# Benchtop soldering robot

**Who needs it and why**
- Electronics assemblers who solder connectors and leads by hand after the ovens. Quality varies, and the iron waits while boards are changed.

**What it must do**
- Solder taught joints with a hot iron and fed wire, at 1,200 joints an hour or more.
- Let the operator load one board while another is soldered.
- Reach every point of two boards of 220 x 220 mm. Fixture, board and parts stand up to 25 mm high.
- Approach a joint from any side within 300 degrees, with the iron leaning up to 20 degrees.
- Clean its own tip.

**Targets**
- Horizontal speed 500 mm/s; return to a joint within 0.1 mm.
- Wire 0.6 to 1.2 mm, fed at 40 mm/s.
- At least 130 W at the iron, tip up to 450 °C.
- Tip force at most 8 N, over 6 mm of give for uneven boards.
- Tip to earth under 2 ohms, to protect components.
- One emergency stop ends motion, heating and air.

**Must fit**
- Bench space 1,000 wide, 750 deep and 900 mm high, all travel included.
- Two people lift it: 75 kg at most.
- Customers' fixtures: M4 screws on a 40 mm grid, up to 8 kg with the board.
- 220 V, 50/60 Hz, by IEC C14 inlet; shop air to 6 bar in a 6 mm hose.
- Teaching pendant with a 9-pin D plug.

**Environment**
- Indoor bench, with flux fumes and solder splashes.

**Making it**
- 300 machines a year.
- The maker is a small machine builder with its own metal shop. Moulds and casting tools don't pay at this volume, and it can't plate thick layers of metal.

# The design

## What one joint asks for

At 1,200 an hour a joint has 3 s. If moving takes 1 s, 2 s remain for heating and feeding. Forces are small: 8 N at the tip. The heaviest thing to move is a loaded table, about 13 kg with a 10 kg load. The layout is therefore decided by reach, speed and access for loading.

## Two boards under one iron

| Choice | Options at the brief's limits | Decision |
|---|---|---|
| Covering both boards | A jointed arm pivoted 150 mm behind the boards must reach √(253² + 370²) = 448 mm; 0.1 mm there is 0.013 degrees, which needs precision reducers. A travelling bridge sweeps over the board being loaded. | Fixed bridge; the head moves across, two tables move front to back |
| Long drives | A screw of 10 mm lead needs 3,000 rpm for 500 mm/s, where a stepper has little torque. A belt with 60 mm a turn needs 500 rpm. | Belts |
| Turning the iron | A motor on the vertical slide has its cable bent at every joint. A ball spline lets the motor stay still. | Ball spline |
| Heating the tip | A resistance winding must heat an exchangeable tip across 0.1 mm of air: about 4 K/W, hence several hundred kelvin at 130 W. Induction makes the heat in the tip. | Induction |

The tables are 200 x 230 mm, 306 mm between centres, with M4 threads at 40 mm. Each travels 300 mm. The head travels 526 mm, from 272 left of the middle to 254 right. The tables' outer edges lie at 253; the extra on the left serves the tip cleaner, which rides on the left table.

A belt gives 0.6 N m / 9.55 mm = 63 N. A loaded table ramped at 2 m/s² takes 13 x 2 = 26 N plus friction.

## Keeping the axes square

Side rails, cross members and a 4.76 mm steel deck form the base. Dowels locate uprights, deck and table beds, so that the bridge stays square to both tables. The deck's second dowel sits in a slot, which takes up the error over their long pitch.

The bridge barely sags: 90 N at mid-span gives FL³/48EI = 0.003 mm, with I = 2.6 x 10⁶ mm⁴ for flanges and webs alone. Its depth comes from the motor inside: 56 mm long in a box 58 mm deep. The hollow uprights carry the cables. The same sections in steel would weigh 2.9 times as much.

## Dipping, turning and yielding

The vertical axis has 100 mm of travel on a ball screw, geared to 20 mm per motor turn. A screw of this lead runs back under load, so the motor has a spring-set brake; without it, a power cut could drop the hot iron on the board.

The iron leans by hand in arc slots, up to 25 degrees. At about that angle its tip lies on the turning axis, and the iron can turn without leaving the joint.

The holder slides 7 mm upward on two pins. Two springs of 0.125 N/mm, set 2.5 mm short, add 2 x 0.125 x 9.5 = 2.4 N at the end. With an estimated 4.4 N of weight that makes 6.8 N.

## An iron heated from within its tip

A coil of 36 turns surrounds the tip's stem. At 4 A and an estimated 9.3 ohms it takes 4² x 9.3 = 149 W. A magnetic stainless jacket on the copper stem takes the eddy currents. An open-seamed steel screen and a slit in the outer sleeve keep closed rings from forming round the coil.

Solder dissolves copper, so the point needs iron. As we can't plate it thickly, a turned iron cap with a 0.32 mm skin is brazed on. One thermocouple couple controls the temperature; a second works a separate cut-out.

## Getting the wire to the joint

Two geared rollers push the wire. A blade standing 0.35 mm proud opens the flux core before the wire reaches the heat. The drive roller's 90 degree groove leaves 0.6 mm from its root to the opposite land. A 0.6 mm wire stands 1.207 x 0.6 = 0.72 mm high there, so it is gripped. All wire passages are at least 1.5 mm.

## Pieces and processes

| Pieces | Material | Process, and what it asks of the shape |
|---|---|---|
| Rails, uprights, bridge, beds, table covers | Aluminium 6063-T6 | Extruded, sawn, milled; constant sections with screw ports built in |
| Tables, carriages, head plates, feeder body | Aluminium 6061-T6 | Milled; cutter radii in inside corners, few set-ups |
| Yoke, cushion bar, angle arm and barrel of the iron's holder | Aluminium 6061-T6 | Milled or turned, anodised gold |
| Deck and hatch | Steel S235 | Laser cut, tapped, coated |
| Head covers, controller case, cleaner box | Steel DC01 | Laser cut and bent; clinch nuts where sheet is too thin to tap |
| Flags, shaft and screw retainers, dross pan | Stainless 304 | Laser cut, some bent |
| Sleeve; hub and pressure roller | Stainless 430; 303 | Turned |
| Tip; its cap; its jacket | Copper; S235; stainless 430 | Turned or cut from tube, brazed |
| Coil former | Alumina | Pressed, machined green, fired |

Extrusion dies are the only shaped tooling for the frame, and each section serves every machine.

## Bought parts and assembly

We buy motors, guides, ball screw, spline, belts, bearings, drivers, 24 V supply, transformer, temperature meter, air fittings and switches.

1. Bolt the base; add the fitted front rail and the floor with its electrics.
2. Erect uprights and bridge, then build the head, holder, iron, feeder and controller.
3. Wire the base from above while it is open.
4. Slide in the deck from behind with both table axes built on it; plug it in and close the rear.
5. Add cleaner, covers and tables, then calibrate.

## Check against the brief

| Target | Verdict |
|---|---|
| Load one, solder the other | Missed during cleaning: the left table must then move, so loading there pauses. The cleaner must move to a fixed place on the deck, clear of both boards, low enough for a leaning iron to pass over it, and in the head's reach whichever table is being loaded |
| Two 220 x 220 boards | Met, if the right board is flush with its table's outer edge and the left one sits 5 mm further in; closer to the cleaner's wall the tip nut can strike it |
| 25 mm work height | Met: 29 mm under the leaning tip at the highest level where the iron may turn |
| Fixtures, 8 kg | Met: M4 at 40 mm, 10 kg |
| 500 mm/s | Met: 600; a full table needs 90 mm to reach it |
| 1,200 joints an hour; 0.1 mm | To be tested; the steppers run without position feedback |
| 300 and 20 degrees | Missed near the boards' outer edges: the axes give 330 and 25 degrees, but there an iron leaning 20 degrees or less can't come from every side, and the cleaner's wall is in the way on the left. The iron must lean about its tip, set on the turning axis; the height this costs has to be worked out |
| Wire and feed | 49 mm/s, met. With 1.2 mm wire the gears mesh only 1.15 of 2 mm deep. Their contact ratio is then about 0.8, and an even drive needs at least 1: missed above about 1 mm. Thick wire needs a drive roller with a deeper groove, which lets the gears close up; evenness to be tested |
| 130 W, 450 °C | 149 W calculated; both to be tested |
| 8 N, 6 mm | 7 mm, met; 6.8 N estimated, to be tested |
| Self-cleaning; under 2 ohms | To be tested |
| Emergency stop | Missed for motion: it cuts the drives' supply, the heater's release and the air valve, but a moving table may coast on to its buffer. A safety relay with delayed contacts must keep the drives powered while they brake, 0.6 / 2 = 0.3 s from full speed |
| Space | Met without the fence and the height for the iron's lean, which must both still fit in: 897 x 635 x 787 mm through all travel; the cleaner's air hose, which bows out behind, makes it about 700 deep, and a 120 mm reel 929 wide and 792 high |
| 75 kg | About 62 kg estimated without the fence; to be weighed |
| Mains, pendant | Met: C14 inlet and 9-pin socket |
| Air | 6 mm inlet; regulator rated 10 bar, valve 8; leak test at 6 bar to follow |
| Fumes, splashes | Not shown: covers lie over the guides, but how long guides and fans last in flux is to be tested. The model has no fume extraction; the buyer must say whether the bench has its own, or the machine needs a hood |

Three weak points remain. There is no fence, and the tip is bare; drive forces of at most 120 N and the stop button are the operator's protection. That is too little: a fence needs a wall between the tables and an interlocked door to each, which when open holds that table still and the iron away. How the head crosses the wall has to be worked out, and so has a guard for its feeder, which reaches over to the right table's side while the left board's inner edge is soldered. An upright iron stands 57 mm off the turning axis, so near the outer edges it can't approach from every side. The thin iron skin's life must be proved.

Open points, which the model that follows doesn't show yet; all hold up its release:
- for safety: fence, braked stop, fume extraction
- for the brief: fixed cleaner, lean about the tip, drive roller for thick wire

design.py (build123d, millimetres) builds the pieces and their assembly, and ends with product, the parts list, where each made piece names the folder of its shop programs. Its other words: bodies: what moves as one, the first standing still; joins: how the copies of a body hold; joints: a tree, each at 0 in the pose drawn; stops: copies that meet at the end of a range; couples: gears, screws, belts and cables; springs: their two ends; order: each copy with the way it comes from, and how far; show: about six seconds of the product at work; carries: the load of its use; yearly: how many are made in a year; spec: the ratings, loads, sizes and flows of such a product; drives: what moves each axis; tools: tool points with their payload; unit: two parts of one bought reducer or screw; harnesses: wires and cables with their ends, holds and runs, cut to length. Part 1 of 8:

FILE: design.py
"""Benchtop five-axis soldering robot with two tables."""

import functools
import math

from build123d import *


# ---- Stock and standards
FLAG_T, THIN, SHEET, PANEL, THICK = 0.76, 1.21, 1.52, 1.9, 3.04  # sheet gauges 22, 18, 16, 14 and 11
PITCH = {2: 0.4, 3: 0.5, 4: 0.7, 5: 0.8, 6: 1, 8: 1.25}
CLEARANCE = {2: 2.4, 3: 3.4, 4: 4.5, 5: 5.5, 6: 6.6, 8: 9}
COUNTERBORE = {3: 6, 4: 8, 5: 10, 6: 11}
UNDERCUT = {5: (3.8, 1.5), 6: (4.6, 2)}  # behind a turned thread: diameter, width
POST_THREADS = {3: 6, 4: 7.5}  # depth of the thread in a post's end
BEARINGS = {685: (5, 11, 5), 686: (6, 13, 5), 688: (8, 16, 5), 6900: (10, 22, 6), 6804: (20, 32, 7)}
RAILS = {12: (8, 25), 15: (10, 40)}  # mini rail: height, hole pitch
BLOCKS = {12: (27, 35, 13, 20, 15), 15: (32, 42, 16, 25, 20)}  # mini block: width, length, top, holes across and along
RAIL_SINK, BLOCK_CAP, BLOCK_WIPER = 4.5, 5.5, 1.2
FANS = {60: (50, 15), 80: (71.5, 25)}  # hole pitch, thickness
NEMA23_HOLES, NEMA23_SPIGOT, NEMA23_FLANGE = 47.14, 38.1, 5
NEMA17_HOLES, NEMA17_SPIGOT, SMALL_MOTOR_L, Z_MOTOR_L, BRAKE_L = 31, 22, 34, 48, 30
SLOT_I6 = [(0, 3.1), (-3, 3.1), (-3, 8.15), (-5.5, 8.15), (-9.75, 3.9)]  # half of slot I6: depth, half width
SLOT_LIP, SLOT_FLOOR = 3, 9.75
STANDOFF_D, STANDOFF_H, BOARD_T = 4.2, 10, 1.6
CLINCHES, CLINCH_SHANK = {3: (4.2, 6.3, 1.5), 4: (5.4, 7.9, 2)}, 0.9  # clinch nut: hole, body, height
SENSOR_HOLES, SENSOR_FOOT, SENSOR_SPACER = 20, 3, 3
TAG_SEAT, TAG_T = 3.7, 0.8  # ring tags lie on the first nut of an earth stud
PRESS, BEARING_PRESS, HUB_PRESS = 0.02, 0.01, 0.04  # interference of dowels and bushes, of bearing seats, and of turned hubs
SLIP = 0.01  # play of a ring in an H7 seat, or on a g6 journal
RELIEF_R = 0.5
DOWEL_D, DOWEL_L, SHORT_DOWEL_L, DOWEL_PLAY, DOWEL_FLOAT = 4, 16, 8, 0.02, 1  # a dowel floats so far each way in a slot
RIBBED_WASHERS = {5: (9, 0.6), 6: (10, 0.7)}  # diameter and thickness; they bite through the anodising and earth the frame
RAIL_SHOULDER = (2, 1.5)  # width and height of the edge that the master rail is pushed against
MOUNT_H, MOUNT_FLOOR, MOTOR_SOCKET = 6, 1.5, (25, 5)  # the socket's mouth from the shaft, and from the motor's back

# ---- Base: x from its middle, y from its nose, z from its underside
BASE_Z, BASE_H, BASE_HALF, BASE_END = 66, 116, 335, 558
CHEEK_T, CHEEK_D, CHEEK_LUG, CHEEK_CHAMFER = 6, 47, 8, 0.8
NOSE_LOW, NOSE_HIGH, NOSE_STEP, SLOPE_RUN, FRONT_WALL = 36, 74, 7, 35, 3
FRONT_OUTLINE = [(CHEEK_D, BASE_H), (SLOPE_RUN, BASE_H), (0, NOSE_HIGH), (0, NOSE_LOW), (NOSE_STEP, NOSE_LOW), (NOSE_STEP, 0), (CHEEK_D, 0)]
FRONT_PORTS = [(40, 6.5), (6.5, 46), (39, 109.5)]
FRONT_HALF = BASE_HALF - CHEEK_T
SIDE_W, SIDE_WALL, SIDE_FLANGE, SIDE_FLANGE_T, FLOOR_LAP = 18, 4, 72, 10, 14
SIDE_PORT_X, SIDE_PORT_Z, SIDE_SLOT_BACKING, CHEEK_LUG_MARGIN = BASE_HALF - 13, (45, 76), 12, 6
DECK_T, DECK_EDGE_X = 4.76, BASE_HALF - 14
MEMBER_W, MEMBER_H, MEMBER_WALL, MEMBER_CORES = 60, 30, 3, 30
SLOT_Z = (SIDE_FLANGE_T + MEMBER_H / 2, BASE_H - DECK_T - MEMBER_H / 2)
MEMBER_FRONT, MEMBER_REAR = 78, 415
MEMBERS = [(MEMBER_FRONT, SLOT_Z[1]), (MEMBER_REAR, SLOT_Z[1]), (MEMBER_REAR, SLOT_Z[0])]
MEMBER_TAPS, MEMBER_TIES, MAINS_TIE_X = (-225, -81, 81, 225), (-215, -100, -20, 60, 215), -170
DECK_HATCH_HALF, DECK_HATCH_LAP, DECK_HATCH_TAPS, HATCH_EARTH_AT, DECK_DOWEL_Y = 70, 10, (-45, 45), (-40, 125), 230
FOOT_X, FOOT_Y, FOOT_D, FOOT_WASHER_T = 285, (90, 515), 50, 1.6
BUTTON_X, BUTTON_PITCH, STOP_PLACE = 57, 41, 4
BUTTON_HOLE, STOP_HOLE, ROCKER_HOLE, ROCKER_HOLE_R, SOCKET_HOLE = 19.5, 16.3, (28, 22), 1.7, (21, 11.4)
ROCKER_X, SOCKET_X, SWITCH_Z, SOCKET_SCREWS = (136, 227), -226, 20, 25
CABLE_PORT, CABLE_PORT_R, CABLE_PORT_Z = (38, 42), 10, 60.5  # high enough for the loom to bend up into the upright
GAP = 0.3  # between covers

# ---- Electrics on the floor and the rear panel
SUPPLY_AT, SUPPLY_HOLES = (-195, 255), (50, 150)
DRIVER_X, DRIVER_Y, DRIVER_PITCH, DRIVER_COUNT, DRIVER_HOLES = -40, 315, 52, 6, 112
MOTION_BOARD, MOTION_BOARD_AT, BOARD_MARGIN, BOARD_PROPS, BOARD_HOLE, BOARD_R = (170, 100), (145, 150), 5, 66, 3.2, 2
DUCT_AT, DUCT_L = (60, 228), 360
LACING_AT, LACING_L, LACING_W, LACING_H, LACING_FOOT = (82, 247), 274, 10, 68, 18
DIN_AT, DIN_L, TERMINAL_X, TERMINAL_W, TERMINAL_COUNT, END_STOP_W = (-45, 150), 150, -25, 6.2, 7, 8
FUSE_COUNT, FUSE_L, FUSE_H, FUSE_ENTRY_Y = 3, 56, 55, 21  # fuse terminals for 5 x 20 links
RELAY_X, RELAY_W, RELAY_L, RELAY_H, POLE_PITCH, POLE_Y, RELAY_COIL_Y = 43, 36, 80, 60, 9, 30, 14
MODULE_SHOULDER = 0.6  # share of a rail module's height
VALVE_AT, EARTH_AT, REAR_EARTH_X, FRONT_EARTH_AT, DECK_EARTH_AT = (-220, 490), (240, 470), 225, (295, 22), (200, 478)
INLET_X, INLET_HOLE, FAN_X, BULKHEAD_X, REGULATOR_X = 265, (28, 32), 0, -290, -190
REAR_Z, BULKHEAD_HOLE = BASE_H / 2, 14.5
FLOOR_VENT, FLOOR_VENT_COUNT, FLOOR_VENT_PITCH, FLOOR_VENT_Y = (30, 4), 25, 12, 76
FLOOR_TIES = [(248, 130, 90), (250, 312, 90), (-152, 56, 0), (-10, 54, 0), (-105, 485, 0)]  # x, y, turn

# ---- Belt drive of X, Y1 and Y2: y from idler to motor, z from the face that carries them
BELT_PITCH, PULLEY_TEETH, BELT_W, BELT_Z, BELT_BACK = 3, 20, 15, 5, 1.2
PULLEY_D = round(BELT_PITCH * PULLEY_TEETH / math.pi - 0.76, 2)  # 3M timing pulley
PULLEY_FLANGE_D, PULLEY_FLANGE_T, PULLEY_Z, PULLEY_TOP, IDLER_BORE = 22, 0.8, 4, 21, 9.5
IDLER_PIN_D, IDLER_SHIM = 5 - SLIP, (5.05, 6.9)  # an h8 dowel, which slips through the inner rings
BLOCK_TOP, CARRIAGE_TOP, CHANNEL_HALF, CHANNEL_TOP, BLOCK_SCREW_Z = 18, 25.5, 13.3, 22, 23
FORK_W, FORK_BACK, FORK_THROAT, FORK_NOSE, FORK_TAIL, FORK_FOOT = 24, 20, 13.5, 7, 38, 3.5
FORK_SLOTS, TAKE_UP, JACK_Z, SHIM_T = (19, 30), 4, 10, 0.5
CLAMP_TEETH, CLAMP_X, CLAMP_SLOT, BELT_TOOTH = 12, (1, 13), (PULLEY_D / 2, PULLEY_D / 2 + BELT_BACK), 2
CLAMP_L, CLAMP_TOP, CLAMP_STEP = CLAMP_TEETH * BELT_PITCH, CHANNEL_TOP - 0.1, (8, CHANNEL_TOP - FLAG_T)
KEEPER_L, KEEPER_TOE = 30, 11
FLAG_L, FLAG_FOOT, FLAG_H, FLAG_DROP, FLAG_HOLES, FLAG_Z = 24, 17, 7, 8, (6, 13), 22

# ---- Y axes: x from the axis, y from the nose, z from the deck
Y_AXIS_X, Y_HALF, Y_H, Y_FRONT, Y_REAR, Y_END_T = 153, 60, 29, 48, 552, 6
BED_FLOOR, BED_WALL, BED_WALL_H, BED_PAD, BED_PORT = 3, 3, 12, 5, (46, 7.5)
COVER_WALL, COVER_LIP_Z, COVER_PORT = 2.5, 18, (56, 23.5)
Y_RAIL_X, Y_RAIL_Y, Y_RAIL_L, Y_BLOCK_Y = 28, 310, 420, 28
Y_IDLER, Y_MOTOR, Y_SENSOR, Y_BUFFERS = 92, 526, 532, (90, 530)
BUFFER_BLOCK, BUFFER_Z, BUFFER_SCREW_AT = (12, 20, 20), 15, (-9, 7)
BUFFER_D, BUFFER_L, Y_BUFFER_L = 12, 12, 18  # the long ones stop a loaded table
Y_LEAD_HOLE, DECK_TIE, LEAD_BUSH = (35.5, 544), (10, 488), (7, 5)  # the bush's hole and bore
LUG_Y, LUG_T, LUG_W, LUG_H = 57, 9, 29, 13
TABLE_Y, TABLE_W, TABLE_D, TABLE_Z, TABLE_T, FIXTURE_PITCH = 300, 200, 230, 35, 10, 40
SADDLE_L, SADDLE_IN, SADDLE_OUT, SADDLE_LOW = 200, 64, 76, 9
SADDLE_BRIDGE, SADDLE_STEP, SADDLE_WING = 100, (42.5, 51.5), (13, 17)  # the bridge lies at the saddle's front end
SKIRT_LOW = 21
Y_RANGE = [-90, 210]  # the R axis passes from 167 behind the table's middle to 133 before it

# ---- Gantry
UPRIGHT_W, UPRIGHT_D, UPRIGHT_FRONT, GANTRY_TOP = 32, 95, 450, 652
UPRIGHT_Y, UPRIGHT_H = UPRIGHT_FRONT + UPRIGHT_D / 2, GANTRY_TOP - BASE_Z
UPRIGHT_INNER, UPRIGHT_WALL, UPRIGHT_WEB, UPRIGHT_WEB_Y = 5, 4, 2.5, 22
UPRIGHT_BOLT_Y, UPRIGHT_PORT = 33.5, (25.5, 41.5)
UPRIGHT_FACE_HOLE, UPRIGHT_FACE_HOLE_AT = 3.4, (9, 42)  # over and under the strip: from the inner face, and from the beam's middle
BEAM_H, BEAM_FLANGE, BEAM_FRONT, BEAM_WALL, BEAM_BACK_WALL, BEAM_PAD = 102, 4.5, 28, 6, 3, 2
BEAM_Z, BEAM_BACK = GANTRY_TOP - BEAM_H / 2, BEAM_FRONT - UPRIGHT_D
BEAM_PORT_X, BEAM_PORT_Z = 43, (-12, -53)
STRIP_H, STRIP_T, STRIP_HALF, STRIP_GROOVES, STRIP_GROOVE_PITCH = 80, 3, 359, 5, 7
X_RAIL_X, X_RAIL_Y, X_RAIL_L, X_BLOCK_Y, X_CARRIAGE_L, X_CLAMP_Y = 29.5, 12, 640, 23, 93, -5
X_WING, X_EAR, X_EAR_Z = (41, 45.5), 54, (29, 38)
X_IDLER, X_MOTOR, X_SENSOR, X_BUFFER_Z, BUFFER_PILLAR_H = -311, 305, -317, 21, 25
MOTOR_NOTCH, X_LEAD_HOLE = (64, 63), (7, -9)
HATCH_Z, HATCH_WINDOW, WINDOW_R = (BASE_H + 0.5, 301), (40, 120), 6
BEAM_WINDOW_Y, BEAM_WINDOW_H, UPRIGHT_KEY_HOLE, MOTOR_HATCH_LAP = (-10, 19), 76, 12, (12, 6)
AIR_OUTLET, AIR_OUTLET_HOLE, SMALL_GROMMET_HOLE = (12, 200), 10.5, 10
UPRIGHT_EARTH_AT, UPRIGHT_EARTH_HOLE, UPRIGHT_TIE_AT = (0, 259), 12, (-10, 235)  # behind the cable hatch
LEAD_AT, LEAD_PLUG = (-316, 505), (-310, 505, 330)
X_REACH = (-272, 254)  # of the R axis, on which the tip of the tilted iron lies; the left end is over the cleaner

# ---- Cable chain: x and z of the machine
CHAIN_H, CHAIN_W, CHAIN_Y, CHAIN_R, CHAIN_LINK = 18, 44, 512, 41, 21
CHAIN_START, CHAIN_BEND, CHAIN_END, CHAIN_RISE, CHAIN_TAB, CHAIN_TIE = -284, 168, -100, 9, 28, 70.5
CHAIN_WINDOW, CHAIN_WINDOW_W, CHAIN_TIE_SPAN, TIE_SLOT = (16, 48), 26, 14, (7, 2.5)  # the window's ends from the chain's start

# ---- Head: x and y from the R axis, z from the cover's lower edge
HEAD_X, HEAD_Y, HEAD_Z = -78, 377, 492
HEAD_HALF, HEAD_FRONT, HEAD_CHAMFER, HEAD_BLEND, HEAD_H = 52, -22, 13, 6, 294
PLATE_FRONT, PLATE_BACK, HOOD_BACK, HOOD_LOW = 53, 63, 109, 168
HEAD_OFFSET, HEAD_SCREW_X, HEAD_SCREW_Y, HEAD_SCREW_PITCH, CLAMP_KEY_HOLE = 21, 48.5, -6, 33, 7.5  # the head sits left on its carriage
WING_END, WING_Z = 151, (41, 254)
BOTTOM_Z, TOP_Z = (2, 22), (248, 262)
CABLE_NOTCH_X, CABLE_NOTCH_Z, WING_WINDOW_W, MOTOR_POCKET_W = (-21, 3), 214, 70, 46
SPLINE_D, SPLINE_NUT_D, SPLINE_NUT_L, SPLINE_LOW = 15, 23, 40, -57.5
HUB_D, HUB_SEAT_D, HUB_BORE, HUB_SHOULDER, HUB_TOP, HUB_SCREW_R = 30, 22, 16, 39, 82, 13.25
R_BEARING_Z, R_PULLEY_Z, R_MOTOR_AT, R_MOTOR_Z, R_TEETH = (5, 12), 39, (-28.5, 31.5), 47, (16, 48)
HUB_GROOVE_D, HUB_GROOVE_Z = 19, (R_BEARING_Z[0] - 1.3, R_BEARING_Z[0])  # for a DIN 471 ring
HUB_SEAT_TOP, HUB_RETAINER, HUB_RETAINER_MOUTH, HUB_RETAINER_HOLES = 19, (50, 38), 16, 41
RETAINER_W, RETAINER_HOLES, RETAINER_T, SCREW_SPACER_T = 27, 20.5, PANEL, 2
R_VANE, R_VANE_ANGLE, POST_X, POST_Y, POST_STEP, POST_TOP = 19.5, 135, (31, 41), (-16, 4), 88, 96
Z_RAIL_X, Z_RAIL_Z, Z_RAIL_L, Z_BLOCK_Z = -30, 171, 150, 207
Z_CARRIAGE_Z, Z_WEB_X, Z_WEB_T, Z_WEB_TOP = (189, 203), (-46, -14), 10, 223
Z_NOSE, Z_NUT_LUG, Z_CORNER, Z_NECK_X, Z_NECK_R = (14, 15), (47, 46), 7, (-26, -3, 6), 6  # outline of the Z carriage
Z_SCREW_AT, Z_SCREW_D, Z_LEAD, Z_NUT_D, Z_NUT_CIRCLE, Z_NUT_FLANGE = (26, 30), 12, 10, 24, 32, 10
Z_MOTOR_AT, Z_MOTOR_Z, Z_PULLEY_Z, Z_TEETH = (20, 85.3), 257, 269, (40, 20)
Z_SENSOR_AT, Z_SENSOR_NOTCH, Z_SENSOR_NOTCH_R, Z_FLAG_Y = (34, 253), (12, 13), 8.5, 2  # x and z of the beam; the corner of its notch in the top plate
Z_BUFFER_LOW, Z_BUFFER_HIGH = (34, -10.5), (Z_RAIL_X, 30)
CAP_POSTS, CAP_POST_H = [(-30, -8), (-30, 98)], 30
CAP_TAB_SCREW_Y, CAP_TAB_SCREW_Z, CAP_TAB_MARGIN = (32, 46), 271, 6
CORD_D, CORD_TIES, CORD_LEAN = 5, (11, 159), 25
SHELF_X, SHELF_LOW, SHELF_TIE_X, SHELF_SCREW_X = (-40, 16), 226, -32, (-30, -6)
HOOD_ENTRY, CABLE_WAY_X, FEEDER_ENTRY = (85, 222), -7, (-27, 88)
CORD_LOOP = [(-62, 52, -28), (-78, 40, -55), (-99, 28, -57), (-108, 18, -36), (-96, 9, -10), (-72, 2, 0), (-57, 0, -18)]  # let out for the whole of Z and R
CORD_PLUG_Z = 95
Z_RANGE = [-88, 12]  # at its top the tip clears the cleaner at every tilt
Z_TURN = -20  # Z's home, and the highest place at which R turns: 41 is left over the iron's plug for its cord
R_RANGE = [-210, 120]  # in its middle the iron stands under its cord's tie

# ---- Iron holder, in the head's frame
YOKE_HALF, YOKE_D, YOKE_R, YOKE_Z, YOKE_BOSS, YOKE_LOW, YOKE_SPLIT = 39, 24, 5, (-32, -21), 14, -58, 1
YOKE_CAP_Z, YOKE_CAP_FRONT, YOKE_CAP_RIB, YOKE_CAP_HOLES = (-57, -33), -8.5, 11, (21, 12)
PIN_X, PIN_D, PIN_TOP, PIN_HEAD, BUSH_D, BUSH_L = 23, 6, -17, (13, 2), 12, 35  # the pins' flat heads leave the upper Z buffer its stroke
PIN_GROOVE_D, PIN_GROOVE_W, PIN_SCREW_Z = 5.2, 4, -71
BAR_HALF, BAR_D, BAR_Z, BAR_POCKET, BAR_LUG_R, BAR_LUG_Z, BAR_LUG_T = 34, 18, (-75, -65), 2, 24, -71, 14
PIVOT, ARM_R, ARM_T, ARC_R, TILT, ANGLE_PLATE_T = (-7, -80), 15, 8, 9.5, 25, THICK
ARM_LAP_X, ARM_REBATE, ARM_SLOT_W, ANGLE_PLATE_FLAT, BRACKET_BACK, BRACKET_T = (-35, -25), 1.5, 3.2, 7, 6, THICK
IRON_X, IRON_Z = -57, -197
CUSHION = YOKE_LOW - BAR_Z[1]
CUSHION_SPRING = (7.5, 0.45, PIN_TOP - BUSH_L - BAR_Z[1] + BAR_POCKET, 17.5, 9.5)  # outside, wire, fitted and free length, active coils

# ---- Iron: z from the lower face of the tip nut
BARREL_D, BARREL_FLANGE_D, BARREL_Z, BARREL_FLAT = 30, 40, (74, 89, 97, 145), 14
BARREL_SEAT_D, BARREL_SEAT_DEPTH = 8.5, 1  # spot face on the flange's front
RING_T, RING_BORE, RING_CIRCLE, THUMB_Z = 5, 16, 32, 81
HANDLE_D, HANDLE_TOP, HANDLE_BORE, IRON_THREAD, IRON_THREAD_L, IRON_PITCH = 18, 147, 9, 12, 10, 0.75
IRON_SOCKET_D, IRON_SOCKET_L, IRON_SOCKET_FLATS, LOOP_BORE = 12, 7, 11, 12.1  # shank of a circular socket 12, and the bore that it slips into
LOOP_L, LOOP_R, LOOP_TURNS = 60, 4.2, 2  # the wires' service loop under the socket
SLEEVE_D, SLEEVE_BORE, SLEEVE_LOW, TIP_NUT_D, TIP_NUT_H, TIP_NUT_MOUTH, TIP_LIP = 13, 10, 5, 15.5, 13, 7, 1.5
SLEEVE_TOP, IRON_PLUG_L, IRON_PLUG_CUPS, IRON_CORD_D = BARREL_Z[0] + IRON_THREAD_L, 29, 17, 6
TIP_NUT_FLATS, SLEEVE_FLATS, SLEEVE_SLIT = (14, (0, 7)), (12, (TIP_NUT_H + 1.5, 22)), (1.6, (15, 50))  # width, and z of the ends
TIP_D, TIP_POINT, TIP_FLANGE_D, TIP_FLANGE_T, TIP_SPIGOT_TOP, TIP_NECK_D = 9.8, -9, 11, 2, 7, 8
STEM_Z, JACKET_D, JACKET_BORE, BRAZE_GAP = (15, 41), 5.4, 4.76, 0.06  # the bore is reamed 3/16
CORE_D, CORE_BORE, CORE_HEAD_D, CORE_Z, CORE_HEAD_Z, CEMENT = 6.4, 5.6, 9, (15.5, 60), (46, 52), 0.1
SCREEN_BORE, SCREEN_T, SCREEN_WRAP = CORE_HEAD_D + CEMENT, 0.35, 345
# Two layers of 18 turns, two wires in hand, 0.6 over the glass, take 22.8 x 1.2 of the 24 x 1.275 under the leads' laps.
COIL_D, COIL_Z, COIL_LAP, COIL_TURNS, COIL_WIRE, COIL_STRANDS = 9, (16.5, 44.5), 4, 36, 0.5, 2
COIL_AMPS = 4  # with the tip in it the coil has about 9.3 ohm at 400 kHz, and takes about 150 W
HEATER_LEAD_D, HEATER_LEAD_X, HEATER_LEAD_BEND, HEATER_LEAD_Z = 1, (3.75, 2), (2, 30), (COIL_Z[1] - COIL_LAP, 90)  # x at the coil and in the pipe; radius, angle
HEATER_LEAD_SLANT = ((HEATER_LEAD_X[0] - HEATER_LEAD_X[1]) / math.sin(math.radians(HEATER_LEAD_BEND[1]))
                     - 2 * HEATER_LEAD_BEND[0] * math.tan(math.radians(HEATER_LEAD_BEND[1] / 2)))
PIPE_D, PIPE_BORE, PIPE_FLANGE_D, PIPE_TOP, COUPLE_D, COUPLE_Z, COUPLE_L = 8, 6.4, 11, SLEEVE_TOP + 2, 1.5, 23, 80
PROBE_COLLAR_D, PROBE_COLLAR_Z, PROBE_COLLAR_HOLE, PROBE_COLLAR_CIRCLE, HANDLE_LAND_D, HANDLE_LAND_Z = 8.8, (96, 99), 2, 5, 7, (111, 113)
PROBE_SPRING = (8.5, 0.6, HANDLE_LAND_Z[0] - PROBE_COLLAR_Z[1], 17, 5)  # outside, wire, fitted and free length, active coils
NEEDLE_TURN, NEEDLE_ANGLE, NEEDLE_SPAN, NEEDLE_D, NEEDLE_CLAMP_Z, NEEDLE_POST_D, NEEDLE_POST_Y = 15, 50, (-53, 4), 3, 24, 6, 14
TIP_POINT_D, TIP_TAPER, TIP_CAP_TOP, TIP_CAP_T = 2.6, 0.38, -5, 0.32  # the taper is on the diameter
NEEDLE_CLAMP_X, NEEDLE_CLAMP_H, NEEDLE_BOSS = (-5, 6), 8, (9, 18)
NEEDLE_NOSE, NEEDLE_FUNNEL = (2.2, 5, 8), 1.9  # the nose's diameter, its length and the end of its taper
FEED_TUBE_D, NEEDLE_FITTING, OUTLET_FITTING = 3, (3, NEEDLE_SPAN[1], 6, 14), (5, 6, 8, 18)  # push-in fitting: thread, its length, flats, length

# ---- Wire feeder: x from its middle, y from the feeder plate's face, z from its underside
FEEDER_X, FEEDER_Z, FEEDER_PLATE_T = 93, 86, THICK
FEEDER_W, FEEDER_H, FEEDER_COVER_H, FEEDER_FLANGE, FEEDER_FLANGE_Z = 76, 102, 97, (10, 3), 48
FEEDER_JOINT, FEEDER_FLOOR, FEEDER_FRONT = -41, -49, -73
FEEDER_WALL, HOUSING_WALL, FEEDER_POCKET_Z, FEEDER_LEAD_AT, FEEDER_LEAD_SLOT = 6, 4, (18, 95), (-26, 57), (30, 10)
WIRE_X, WIRE_Y, WIRE_BORE, WIRE_FUNNEL = 10, -64, 1.5, (2.5, 1.5)
GEAR_MODULE, GEAR_TEETH, GEAR_W, GEAR_BACKLASH = 1, 18, 4, 0.1
GEAR_R = GEAR_MODULE * GEAR_TEETH / 2
ROLLER_Z, ROLLER_HALF, ROLLER_HUB, BLADE_T, BLADE_TEETH = 66, 4, 12, 0.3, 36
DRIVE_RIM_D, DRIVE_ROOT_D, BLADE_D, BLADE_ROOT_D = 2 * GEAR_R - 0.2, 2 * GEAR_R - 1.2, 2 * GEAR_R + 0.7, 2 * GEAR_R  # the lands beside the blade press any wire from 0.5 up
GEAR_SEAT_D, GEAR_SEAT_Z = 15, -ROLLER_HALF - 0.5  # a shoulder holds each gear off the other roller
PIVOT_L, AXLE_L, END_PLAY = 6, 14, 0.15  # shoulders of the screws on which lever and pressure roller turn
FEED_SHAFT_D, DRIVE_HUB_END, ROLLER_BUSH_D, HUB_FLAT, HUB_PLAY = 5, -14, 8, 5.4, 0.1
PRESSURE_HUB_Z = [WIRE_Y - FEEDER_FLOOR + PIVOT_L + z for z in (0, AXLE_L - END_PLAY)]
LEVER_Z, LEVER_W, LEVER_T, LEVER_STOP_Z, LEVER_SWING = 89, 10, PIVOT_L - END_PLAY, 56, 3.4
KNOB_Z, KNOB_D, KNOB_STEM, KNOB_L = 42, 14, 11, 19
INLET_SHANK, INLET_HEAD, INLET_CONE, OUTLET_SCREW_Z, OUTLET_D, OUTLET_BORE, OUTLET_Z = 4.025, (8, 2), 5, 10, 8, 2.5, (-2, 8)
DRILL_POINT = 118
LEVER_SPRING = (4, 0.6, 11, 13.5, 9)  # outside, wire, fitted and free length, active coils
SPINDLE_AT, SPINDLE_D, SPINDLE_L, SPINDLE_STEM, SPINDLE_PLAIN = (30, 154), 12, 88, 38, 10
KNURLED_NUT_H = 9.2  # DIN 466 M4
REEL_CONE, BRAKE_WASHER_T, BRAKE_WASHER_BORE, BRAKE_SPRING_SEAT = (14, 24, 10), 12, 4.2, 8  # the cones' diameters and length, for reel bores of 15 to 23
SPOOL_COLLAR_Z, SPOOL_COLLAR_L = 26, 8  # as set for a reel 56 wide, which then lies over the inlet
SPINDLE_FLATS, SPINDLE_FLAT_L = 10, 6
BRAKE_SPRING = (7, 0.6, 8, 12, 4)  # outside, wire, fitted and free length, active coils

# ---- Tip cleaner, in the left saddle's frame
CLEANER_SHELF_X, CLEANER_SHELF_Y, CLEANER_SHELF_Z, UPSTAND = -173, (-107, 51), (6, 12), (6, 27)
SHELF_EAR_Y, SHELF_EAR_R = -93, 8  # behind its ear the shelf ends at the box, which passes the upright with room for a finger
BOX_X, BOX_Y, BOX_TOP, BOX_NOTCH = (-155, -105), (-89, 46), 104, (-148, 2, 75)
SPLASH_W, SPLASH_Z = 40, (45, 102)
PAN, PAN_Y, PAN_T, PAN_LEAN = (44, 90, 20), -1, 0.61, 5  # it reaches under the splash plate, and is lifted out a little forward
NOZZLE_BAR_X, NOZZLE_BAR_D, NOZZLE_BAR_Z = (-160, -121), 16, (38, 44)
NOZZLE_POST_X, NOZZLE_Y, THROTTLE_X, NOZZLE_BLOCK_Z, NOZZLE_Z, NOZZLE_D = -126, -98, -140, (84, 103), 98, 4
NOZZLE_POST_D, NOZZLE_BORE, NOZZLE_ROOT, NOZZLE_NECK, NOZZLE_BEND, NOZZLE_DIP, NOZZLE_END = 8, 2, 1, 16, 12, 35, 22
NOZZLE_POST_TOP = 92
THROTTLE_PORTS, ELBOW_PORT = (10, -16), (0, -16, 8)  # z of outlet and inlet; mouth of an elbow

# ---- Temperature controller: x from the left upright, y from its front, z from its underside
CASE_W, CASE_D, CASE_H, CASE_Y, CASE_Z, CASE_FLANGE = 125, 142, 350, 418, 194, 16
METER_Z, METER_HOLE, HEAT_ROCKER_AT, LAMP_AT = 281, (45.3, 92.4), (-94, 32), (-29, 32)
TRANSFORMER_AT, HEATER_BOARD, HEATER_BOARD_AT, TRIMMER_AT = (80, 62), (120, 110), (71, 205), (5, 9)
SINK_L, SINK_H, SINK_FACE, SINK_WALL, SINK_FIN, SINK_FINS = 90, 25, -30, 8, (14, 1.5), 5  # on the heater board
RECTIFIER_X, TRANSISTOR_X, TRANSISTOR_PITCH, DEVICE_SCREW_Z = -31, 14, 15, 15.5
RECTIFIER_T, RECTIFIER_PINS, TRANSISTOR_TAB, TRANSISTOR_PINS = 3.5, 2.3, 2.6, 3.1  # GBU and TO-220F: thickness under the screw, pins from the back
CASE_SCREW_Z, CASE_PORT_Z, CASE_PORT_D, CASE_FAN_AT = (130, 330), 295, 20, (-88, 305)
LID_VENT, LID_VENT_SPAN, LID_VENT_COUNT, LID_VENT_PITCH, LID_VENT_Z, TRIMMER_HOLE = (44, 4), 56, 8, 10, 70, 9
CASE_EARTH_AT, IRON_EARTH_AT, LID_EARTH_AT = (16, 130), (124, 300), (16, 175)
LAMP_TURN, LAMP_FOOT_H, LAMP_HEAD_L = -36, 30, 66
NECK_BENDS, NECK_TAIL = [(170, 18), (32.5, 144), (300, 25)], 72  # radius, angle


# ---- Places. A screw's place is the face under its head, with z toward the head.
TURNS = {"+Z": Rot(0, 0, 0), "-Z": Rot(180, 0, 0), "-Y": Rot(90, 0, 0), "+Y": Rot(-90, 0, 0), "+X": Rot(0, 90, 0), "-X": Rot(0, -90, 0)}


def spot(way, level, point):
    """A place on the face that looks along way; point gives the other two coordinates in the order x, y, z."""
    at = list(point)
    at.insert("XYZ".index(way[1]), level)
    return Pos(*at) * TURNS[way]


def spots(way, level, points):
    return [spot(way, level, point) for point in points]


def grid(us, vs):
    return [(u, v) for u in us for v in vs]


def pair(half, middle=0):
    return (middle - half, middle + half)


def corners(width, height, middle=(0, 0)):
    return grid(pair(width / 2, middle[0]), pair(height / 2, middle[1]))


def row(count, pitch, middle=0):
    return [middle + (k - (count - 1) / 2) * pitch for k in range(count)]


def polar(radius, angles):
    return [(radius * math.cos(math.radians(a)), radius * math.sin(math.radians(a))) for a in angles]


def within(frames, places):
    return [frame * place for frame in frames for place in places]


def seen_from(frame, places):
    return within([frame.inverse()], places)


def behind(places, depth):
    """Places on the far face of what these screws pass through."""
    return within(places, [spot("-Z", -depth, (0, 0))])


def underside(places):
    return spots("-Z", 0, [(place.position.X, place.position.Y) for place in places])


def rail_screws(size, length):
    height, pitch = RAILS[size]
    return spots("+Z", height - RAIL_SINK, grid([0], row(math.ceil(length / pitch), pitch)))


def block_screws(size, level):
    return spots("+Z", level, corners(*BLOCKS[size][3:]))


def housing_seat(number):
    _, outside, width = BEARINGS[number]
    return outside - BEARING_PRESS, width


def fan_holes(size):
    return corners(FANS[size][0], FANS[size][0])


def board_holes(size):
    return corners(size[0] - 2 * BOARD_MARGIN, size[1] - 2 * BOARD_MARGIN)


# Base
BASE = Pos(0, 0, BASE_Z)
SLOPE_ANGLE = math.degrees(math.atan2(BASE_H - NOSE_HIGH, SLOPE_RUN))
SLOPE = Pos(0, SLOPE_RUN / 2, (NOSE_HIGH + BASE_H) / 2) * Rot(SLOPE_ANGLE, 0, 0)
BUTTONS = [SLOPE * Pos(BUTTON_X + k * BUTTON_PITCH, 0) for k in range(6) if k != STOP_PLACE]
STOP = SLOPE * Pos(BUTTON_X + STOP_PLACE * BUTTON_PITCH, 0)
ROCKERS = spots("-Y", NOSE_STEP, grid(ROCKER_X, [SWITCH_Z]))
SOCKET = spot("-Y", NOSE_STEP, (SOCKET_X, SWITCH_Z))
SOCKET_PINS = grid(row(5, 2.77), [1.42]) + grid(row(4, 2.77), [-1.42])
ROCKER_BLADES, INLET_BLADES = corners(12, 11), [(-7, 3), (0, 7), (7, 3)]
SOCKET_POSTS = within([SOCKET], spots("+Z", 1, grid(pair(SOCKET_SCREWS / 2), [0])))
MEMBER_ENDS = [(y + side, z) for y, z in MEMBERS for side in pair(MEMBER_CORES / 2)]
MEMBER_SCREWS = [spots(way, sign * (BASE_HALF - SLOT_FLOOR), MEMBER_ENDS) for way, sign in (("-X", -1), ("+X", 1))]
CHEEK_SCREWS = [spots(way, sign * BASE_HALF, FRONT_PORTS) for way, sign in (("-X", -1), ("+X", 1))]
CHEEK_LUG_SCREWS = spots("-Y", CHEEK_D - CHEEK_LUG, grid(pair(SIDE_PORT_X), SIDE_PORT_Z))
REAR_SCREWS = spots("+Y", BASE_END + PANEL, grid(pair(SIDE_PORT_X), SIDE_PORT_Z))
DECK_EDGE_SCREWS = spots("+Z", BASE_H, grid(pair(DECK_EDGE_X), (130, 330, 530)))
DECK_SCREWS = DECK_EDGE_SCREWS + spots("+Z", BASE_H, grid(MEMBER_TAPS, (MEMBER_FRONT, MEMBER_REAR)))
DECK_HATCH_SCREWS = spots("+Z", BASE_H, grid(DECK_HATCH_TAPS, (MEMBER_FRONT, MEMBER_REAR)))
DECK_DOWELS = spots("+Z", BASE_H - DECK_T, grid(pair(DECK_EDGE_X), [DECK_DOWEL_Y]))
FLOOR_SCREWS = spots("-Z", 0, grid(pair(BASE_HALF - SIDE_FLANGE + FLOOR_LAP / 2), row(4, 160, 302)))
FEET = grid(pair(FOOT_X), FOOT_Y)
MEMBER_MOUNTS = spots("+Z", SLOT_Z[0] + MEMBER_H / 2, grid(MEMBER_TIES, [MEMBER_REAR]))
MAINS_MOUNT = spot("-Z", -MEMBER_H / 2, (MAINS_TIE_X, 0)) * Rot(0, 0, -135)  # under a cross member
DECK_MOUNT = spot("-Z", -DECK_T, (Y_AXIS_X + DECK_TIE[0], DECK_TIE[1]))
FLOOR_MOUNTS = [Pos(x, y, PANEL) * Rot(0, 0, turn) for x, y, turn in FLOOR_TIES]

# Electrics
SUPPLY_SCREWS = spots("-Z", 0, corners(*SUPPLY_HOLES, SUPPLY_AT))
DRIVERS = [Pos(DRIVER_X + k * DRIVER_PITCH, DRIVER_Y, PANEL) for k in range(DRIVER_COUNT)]
DRIVER_SCREWS = within(DRIVERS, spots("+Z", 3, grid([0], pair(DRIVER_HOLES / 2))))
MOTION_HOLES = board_holes(MOTION_BOARD) + grid([0], pair(BOARD_PROPS / 2))
MOTION_STANDOFFS = within([Pos(*MOTION_BOARD_AT)], spots("+Z", 0, MOTION_HOLES))
DUCT_HOLES, DIN_HOLES, VALVE_HOLES = grid(row(3, 160), [0]), grid(pair(DIN_L / 2 - 8), [0]), grid([0], pair(20))
DUCT, DIN, VALVE, LACING_BAR = spots("+Z", PANEL, (DUCT_AT, DIN_AT, VALVE_AT, LACING_AT))
LACING_SCREWS = spots("+Z", SHEET, grid(pair(LACING_L / 2 + LACING_FOOT - 7), [0]))
FLOOR_FITTING_SCREWS = [*within([DUCT], spots("+Z", 1.5, DUCT_HOLES)), *within([DIN], spots("+Z", 1, DIN_HOLES)), *within([VALVE], spots("+Z", 2, VALVE_HOLES)),
                        *within([LACING_BAR], LACING_SCREWS)]
TERMINALS = [DIN * Pos(x, 0, 7.5) for x in row(TERMINAL_COUNT, TERMINAL_W, TERMINAL_X)]
FUSES = [TERMINALS[-1] * Pos((k + 1) * TERMINAL_W, 0) for k in range(FUSE_COUNT)]
END_STOPS = [last * Pos(x, 0) for last, x in zip((TERMINALS[0], FUSES[-1]), pair((TERMINAL_W + END_STOP_W) / 2))]
RELAY = DIN * Pos(RELAY_X, 0, 7.5)
INLET, BULKHEAD, REGULATOR = spots("+Y", BASE_END + PANEL, grid((INLET_X, BULKHEAD_X, REGULATOR_X), [REAR_Z]))
FAN, REAR_EARTH = spot("-Y", BASE_END, (FAN_X, REAR_Z)), spot("-Y", BASE_END + PANEL, (REAR_EARTH_X, REAR_Z))
INLET_HOLES, REGULATOR_HOLES = grid(pair(18), [0]), grid(pair(27), [-28])
INLET_SCREWS = within([INLET], spots("+Z", 3, INLET_HOLES))
REGULATOR_SCREWS = within([REGULATOR], spots("+Z", 2, REGULATOR_HOLES))
FAN_SCREWS = within([FAN], spots("-Z", -PANEL, fan_holes(80)))

# Belt axes, in the order Y1, Y2, X
Y_AXES = [BASE * Pos(x, 0, BASE_H) for x in pair(Y_AXIS_X)]
X_AXIS = Location(Plane((0, UPRIGHT_FRONT + BEAM_FRONT, BEAM_Z), x_dir=(0, 0, -1), z_dir=(0, -1, 0)))
SADDLES = [axis * Pos(0, TABLE_Y) for axis in Y_AXES]
X_CARRIAGE = X_AXIS * Pos(0, HEAD_X + HEAD_OFFSET)
BRIDGE, X_CLAMP = Pos(0, (SADDLE_BRIDGE - SADDLE_L) / 2), Pos(0, X_CLAMP_Y)
CLAMPS = [*within(SADDLES, [BRIDGE]), X_CARRIAGE * X_CLAMP]
IDLERS = [*within(Y_AXES, [Pos(0, Y_IDLER)]), X_AXIS * Pos(0, X_IDLER)]
PULLEYS = [*within(Y_AXES, [Pos(0, Y_MOTOR)]), X_AXIS * Pos(0, X_MOTOR)]
AXIS_MOTORS = [pulley * Pos(0, 0, -wall) for pulley, wall in zip(PULLEYS, (DECK_T, DECK_T, BEAM_WALL))]
MOTOR_WASHERS = spots("-Z", -NEMA23_FLANGE, corners(NEMA23_HOLES, NEMA23_HOLES))
MOTOR_TAPS = spots("+Z", BEAM_PAD, corners(NEMA23_HOLES, NEMA23_HOLES))
FORK_SCREWS = spots("+Z", FORK_FOOT, grid([0], FORK_SLOTS))
CLAMP_SCREWS = spots("+Z", CARRIAGE_TOP, grid([4.5], pair(9)))
CLAMP_GROOVES = spots("-Z", BELT_Z, grid([CLAMP_SLOT[0] - 0.2], row(CLAMP_TEETH, BELT_PITCH)))
SENSOR_SCREWS = spots("+Z", SENSOR_FOOT, grid(pair(SENSOR_HOLES / 2), [0]))
FLAG_SCREWS = spots("-Y", -FLAG_T, [(-x, 0) for x in FLAG_HOLES])
Y_SEATS = [(-Y_RAIL_X - 6, -Y_RAIL_X + 8), pair(13, Y_RAIL_X)]  # beds of two mini rails 12; the right one also carries the home sensor
Y_RAILS = [Pos(x, Y_RAIL_Y, BED_PAD) for x in pair(Y_RAIL_X)]
Y_RAIL_SCREWS = within(Y_RAILS, rail_screws(12, Y_RAIL_L))
Y_BLOCKS = within([BRIDGE], spots("+Z", BED_PAD, grid(pair(Y_RAIL_X), pair(Y_BLOCK_Y))))
Y_BLOCK_SCREWS = within(Y_BLOCKS, block_screws(12, BLOCK_SCREW_Z - BED_PAD))
BED_SCREWS = spots("+Z", BED_FLOOR, grid(pair(15.5), row(4, 110, 315)))
BED_DOWELS = spots("+Z", 0, grid([-5], (170, 470)))
LUG_SCREWS = spots("+Z", BED_FLOOR + LUG_H, grid(pair(10), [LUG_Y + LUG_T / 2]))
Y_JACK = spot("-Y", LUG_Y, (0, JACK_Z))
Y_HOME, Y_FLAG = Pos(Y_RAIL_X, Y_SENSOR, BED_PAD), BRIDGE * Pos(Y_RAIL_X, SADDLE_BRIDGE / 2, FLAG_Z) * Rot(0, 0, 180)
BUFFER_BLOCKS = [Pos(-Y_RAIL_X, y, BED_PAD) * Rot(0, 0, turn) for y, turn in zip(Y_BUFFERS, (0, 180))]
BUFFER_SEAT, BUFFER_SCREW = spot("+Y", 0, (0, BUFFER_Z)), Pos(0, *BUFFER_SCREW_AT)
Y_STOPS, BUFFER_SCREWS = within(BUFFER_BLOCKS, [BUFFER_SEAT]), within(BUFFER_BLOCKS, [BUFFER_SCREW])
Y_ENDS = [Pos(0, Y_FRONT), Pos(0, Y_REAR) * Rot(0, 0, 180)]
END_BED_SCREWS = spots("-Y", -Y_END_T + 2.5, grid(pair(BED_PORT[0]), [BED_PORT[1]]))
END_COVER_SCREWS = spots("-Y", -Y_END_T + 3, grid(pair(COVER_PORT[0]), [COVER_PORT[1]]))
TABLE_SCREWS = spots("+Z", TABLE_Z + 4.5, corners(SADDLE_IN + SADDLE_OUT, 160))
FIXTURE_HOLES = spots("+Z", TABLE_T, grid(row(5, FIXTURE_PITCH), row(6, FIXTURE_PITCH)))
SKIRT_SCREWS = spots("+Y", TABLE_D / 2 + SHEET, grid(pair(60), [TABLE_Z + TABLE_T / 2]))
X_SEATS = [pair(14, -X_RAIL_X), (X_RAIL_X - 14, X_RAIL_X + 7.5)]  # beds of two mini rails 15
X_RAILS = [Pos(x, X_RAIL_Y, BEAM_PAD) for x in pair(X_RAIL_X)]
X_RAIL_SCREWS = within(X_RAILS, rail_screws(15, X_RAIL_L))
X_BLOCKS = spots("+Z", BEAM_PAD, grid(pair(X_RAIL_X), pair(X_BLOCK_Y)))
X_BLOCK_SCREWS = within(X_BLOCKS, block_screws(15, BLOCK_SCREW_Z - BEAM_PAD))
X_JACK = spot("-Y", -BASE_HALF - UPRIGHT_INNER, (0, JACK_Z))
X_HOME, X_FLAG = Pos(-Y_RAIL_X, X_SENSOR, BEAM_PAD), Pos(-Y_RAIL_X, -X_CARRIAGE_L / 2, FLAG_Z)
X_STOP_SEATS = [spot(way, y, (X_RAIL_X, X_BUFFER_Z)) for way, y in zip(("+Y", "-Y"), pair(BASE_HALF))]  # on the uprights
X_STOPS = [X_STOP_SEATS[0] * Pos(0, 0, BUFFER_PILLAR_H), X_STOP_SEATS[1]]

# Gantry. An upright's x runs outward from its inner face; left, then right.
UPRIGHTS = [BASE * Pos(-BASE_HALF, UPRIGHT_Y) * Rot(0, 0, 180), BASE * Pos(BASE_HALF, UPRIGHT_Y)]
UPRIGHT_BOLTS = spots("+X", UPRIGHT_INNER, grid(pair(UPRIGHT_BOLT_Y), SLOT_Z))
UPRIGHT_DOWELS = spots("+X", 0, grid(pair(UPRIGHT_BOLT_Y), [CABLE_PORT_Z]))
UPRIGHT_EARTH, UPRIGHT_MOUNT = spot("+X", UPRIGHT_W - UPRIGHT_WALL, UPRIGHT_EARTH_AT), spot("-X", UPRIGHT_W - UPRIGHT_WALL, UPRIGHT_TIE_AT)
PORT_GROMMETS = [spot(way, x, (UPRIGHT_Y, CABLE_PORT_Z)) for way, x in zip(("+X", "-X"), pair(BASE_HALF - SIDE_W))]
BEAM_PORTS = grid(pair(BEAM_PORT_X), BEAM_PORT_Z)
BEAM_SCREWS = [spots(way, sign * (BASE_HALF + UPRIGHT_INNER), BEAM_PORTS) for way, sign in (("-Y", -1), ("+Y", 1))]
BEAM_DOWELS = [spots(way, sign * BASE_HALF, grid(pair(X_RAIL_X + 3), [(BEAM_PAD - BEAM_WALL) / 2])) for way, sign in (("-Y", -1), ("+Y", 1))]
STRIP_SCREWS = [spots("+Z", BEAM_FRONT + STRIP_T, grid(pair(15), [y])) for y in pair(BASE_HALF + UPRIGHT_W / 2)]
UPRIGHT_FACE_HOLES = [spots("+Z", BEAM_FRONT, grid(pair(UPRIGHT_FACE_HOLE_AT[1]), [y])) for y in pair(BASE_HALF + UPRIGHT_FACE_HOLE_AT[0])]
UPRIGHT_CAP_SCREWS = spots("+Z", UPRIGHT_H + THIN, grid([UPRIGHT_PORT[0]], pair(UPRIGHT_PORT[1])))
SIDE_COVER_SCREWS = spots("+X", UPRIGHT_W + THIN, corners(62, 62, (0, BEAM_Z - BASE_Z)))
MOTOR_HATCH_SCREWS = spots("-Z", BEAM_BACK - THIN, corners(76, 50, (0, BASE_HALF - 35)))
CABLE_HATCH_SCREWS = spots("-X", -THIN, grid(pair(UPRIGHT_BOLT_Y), (HATCH_Z[0] + 12, HATCH_Z[1] - 8)))
AIR_UNION = spot("-X", -THIN, AIR_OUTLET)
LEAD_GROMMET = spot("-Z", GANTRY_TOP - BEAM_H, LEAD_AT)
CHAIN = Pos(CHAIN_BEND, CHAIN_Y, GANTRY_TOP)
CHAIN_SHELF_Z = GANTRY_TOP + 2 * CHAIN_R + CHAIN_RISE
CHAIN_FOOT_SCREWS = spots("+Z", GANTRY_TOP + 2, grid([CHAIN_START + 8], pair(11, CHAIN_Y)))
CHAIN_TIE_HOLES = spots("+Z", GANTRY_TOP, grid([CHAIN_START + CHAIN_TIE], pair(CHAIN_TIE_SPAN / 2, CHAIN_Y)))
CHAIN_HEAD_SCREWS = spots("+Z", CHAIN_SHELF_Z + 2, grid([CHAIN_END + 8], pair(11, CHAIN_Y)))

# Head
HEAD = Pos(HEAD_X, HEAD_Y, HEAD_Z)
HEAD_SCREWS = spots("+Z", X_EAR_Z[1] + 5.5, grid(pair(HEAD_SCREW_X), row(3, HEAD_SCREW_PITCH, HEAD_SCREW_Y)))  # in the X carriage's frame
BOTTOM_SCREWS = spots("+Y", PLATE_BACK, grid((-28, 4, 42), [sum(BOTTOM_Z) / 2]))
TOP_SCREWS = spots("+Z", TOP_Z[1] - 4.5, grid((-42, 12, 42), [(PLATE_FRONT + PLATE_BACK) / 2]))
HEAD_DOWELS = spots("+Z", X_EAR_Z[1], grid(pair(HEAD_SCREW_X), [HEAD_SCREW_Y + HEAD_SCREW_PITCH / 2]))  # in the X carriage's frame
BOTTOM_DOWELS = spots("+Y", PLATE_FRONT, grid((-35.5, 26), [sum(BOTTOM_Z) / 2]))
TOP_DOWELS = spots("+Z", TOP_Z[0], grid((-32, 27), [(PLATE_FRONT + PLATE_BACK) / 2]))
R_MOTOR = spot("-Z", R_MOTOR_Z, R_MOTOR_AT)
R_MOTOR_SCREWS = spots("-Z", R_MOTOR_Z - 36, corners(NEMA17_HOLES, NEMA17_HOLES, R_MOTOR_AT))
R_PULLEYS = spots("-Z", R_PULLEY_Z, [R_MOTOR_AT, (0, 0)])
HUB_SCREWS = spots("+Z", HUB_TOP + FLAG_T, polar(HUB_SCREW_R, (60, 180, 300)))

HUB_KEY = spot("+X", SPLINE_NUT_D / 2 + 3, (0, HUB_TOP - SPLINE_NUT_L / 2))
HUB_RETAINER_SCREWS = spots("-Z", 0, grid(pair(HUB_RETAINER_HOLES / 2), [0]))
SHAFT_RETAINER, SCREW_RETAINER = Pos(0, 0, Z_CARRIAGE_Z[1]), Pos(*Z_SCREW_AT, TOP_Z[1])
RETAINER_SCREWS = spots("+Z", RETAINER_T, corners(RETAINER_HOLES, RETAINER_HOLES))
SHAFT_BEARING_Z, SCREW_BEARING_Z = ([top - k * BEARINGS[number][2] for k in (2, 1)] for top, number in ((Z_CARRIAGE_Z[1], 6900), (TOP_Z[1], 688)))
POST_SCREWS = spots("-Z", BOTTOM_Z[1] - 10, grid([sum(POST_X) / 2], pair(5, sum(POST_Y) / 2)))
R_HOME = spot("-X", POST_X[0], (0, HUB_TOP))
Z_RAIL = spot("-Y", PLATE_FRONT, (Z_RAIL_X, Z_RAIL_Z))
Z_RAIL_SCREWS = within([Z_RAIL], rail_screws(15, Z_RAIL_L))
Z_BLOCK = spot("-Y", PLATE_FRONT, (Z_RAIL_X, Z_BLOCK_Z))
Z_BLOCK_SCREWS = within([Z_BLOCK], block_screws(15, BLOCK_SCREW_Z - BEAM_PAD))
Z_NUT = Pos(*Z_SCREW_AT, Z_CARRIAGE_Z[1])
Z_NUT_HOLES = spots("+Z", Z_NUT_FLANGE, polar(Z_NUT_CIRCLE / 2, (30, 150, 210, 330)))
Z_MOTOR = Pos(*Z_MOTOR_AT, Z_MOTOR_Z)
Z_MOTOR_SCREWS = spots("+Z", TOP_Z[1], corners(NEMA17_HOLES, NEMA17_HOLES, Z_MOTOR_AT))
Z_PULLEYS = spots("+Z", Z_PULLEY_Z, [Z_MOTOR_AT, Z_SCREW_AT])
Z_HOME, Z_FLAG = spot("-Y", Z_SENSOR_NOTCH[1], Z_SENSOR_AT), Pos(Z_SENSOR_AT[0], Z_FLAG_Y, Z_CARRIAGE_Z[1]) * TURNS["+Y"]
Z_STOPS = [spot("-Z", TOP_Z[0], Z_BUFFER_HIGH), spot("-Z", Z_CARRIAGE_Z[0], Z_BUFFER_LOW)]
COVER_SCREWS = [spots(way, sign * HEAD_HALF, [(38, BOTTOM_Z[1] - 4), (38, TOP_Z[1] - 5)]) for way, sign in (("-X", -1), ("+X", 1))]
HOOD_SCREWS = [spots(way, sign * HEAD_HALF, grid((70, 84), [TOP_Z[0] + 5])) for way, sign in (("-X", -1), ("+X", 1))]
CAP_SCREWS = spots("+Z", TOP_Z[1] + CAP_POST_H + SHEET, CAP_POSTS)
CAP_TAB_SCREWS = [spots(way, sign * HEAD_HALF, grid(CAP_TAB_SCREW_Y, [CAP_TAB_SCREW_Z])) for way, sign in (("-X", -1), ("+X", 1))]
SHELF_SCREWS = spots("+Y", HOOD_BACK + PANEL, grid(SHELF_SCREW_X, [SHELF_LOW + 8]))
HOOD_GROMMET = spot("-X", -HEAD_HALF, HOOD_ENTRY)
HEAD_MOUNT, HOOD_MOUNT = spot("-Z", TOP_Z[0], (CABLE_WAY_X, 42)) * Rot(0, 0, 90), spot("+Y", HOOD_BACK, (30, HEAD_H - 10))
WING_MOUNT = spot("+Y", PLATE_BACK, (FEEDER_X + FEEDER_ENTRY[0], 228)) * Rot(0, 0, 90)
CORD_MOUNTS = spots("-X", -HEAD_HALF, grid([(PLATE_FRONT + PLATE_BACK) / 2], CORD_TIES))

# Holder and iron
YOKE_SCREWS = spots("-Y", YOKE_CAP_FRONT, corners(*YOKE_CAP_HOLES, (0, sum(YOKE_CAP_Z) / 2)))
BUSH_SCREWS, PIN_SCREWS = ([spot(way, x, (0, z)) for way, x in zip(("-X", "+X"), pair(PIN_X + d / 2))] for d, z in ((BUSH_D, sum(YOKE_Z) / 2), (PIN_GROOVE_D, PIN_SCREW_Z)))  # at their tips
PIN_GROOVE_Z = pair(PIN_GROOVE_W / 2, PIN_SCREW_Z - PIN_TOP)
ANGLE_SCREWS = spots("-Y", -BAR_D / 2 - ARM_T - ANGLE_PLATE_T, grid([PIVOT[0]], row(3, ARC_R, PIVOT[1])))
ARM_LAP_Y = -BAR_D / 2 - ARM_T + ARM_REBATE
ARM_SCREWS = spots("-Y", ARM_LAP_Y - BRACKET_T, grid([sum(ARM_LAP_X) / 2], row(3, ARC_R, PIVOT[1])))
BARREL_SCREWS = spots("+X", IRON_X + BARREL_FLAT + BRACKET_T, grid([0], row(3, ARC_R, PIVOT[1])))
IRON = HEAD * Pos(IRON_X, 0, IRON_Z)
THUMB_SCREWS = [spot("-X", -HANDLE_D / 2, (0, THUMB_Z)), spot("+X", HANDLE_D / 2, (0, THUMB_Z))]  # at their tips
BARREL_SEAT = spot("-Y", BARREL_SEAT_DEPTH - BARREL_FLANGE_D / 2, (0, THUMB_Z + 3))
BARREL_FLAT_Z = pair(ARM_R + 0.1, PIVOT[1] - IRON_Z)
RING_SCREWS = spots("-Z", BARREL_Z[0] - RING_T, polar(RING_CIRCLE / 2, range(45, 360, 90)))
HEATER_LEADS = [Rot(0, 0, 180), Rot(0, 0, 0)]
IRON_SOCKET_SCREWS = [spot(way, x, (0, HANDLE_TOP - IRON_SOCKET_L / 2)) for way, x in zip(("-X", "+X"), pair(IRON_SOCKET_FLATS / 2))]  # at their tips
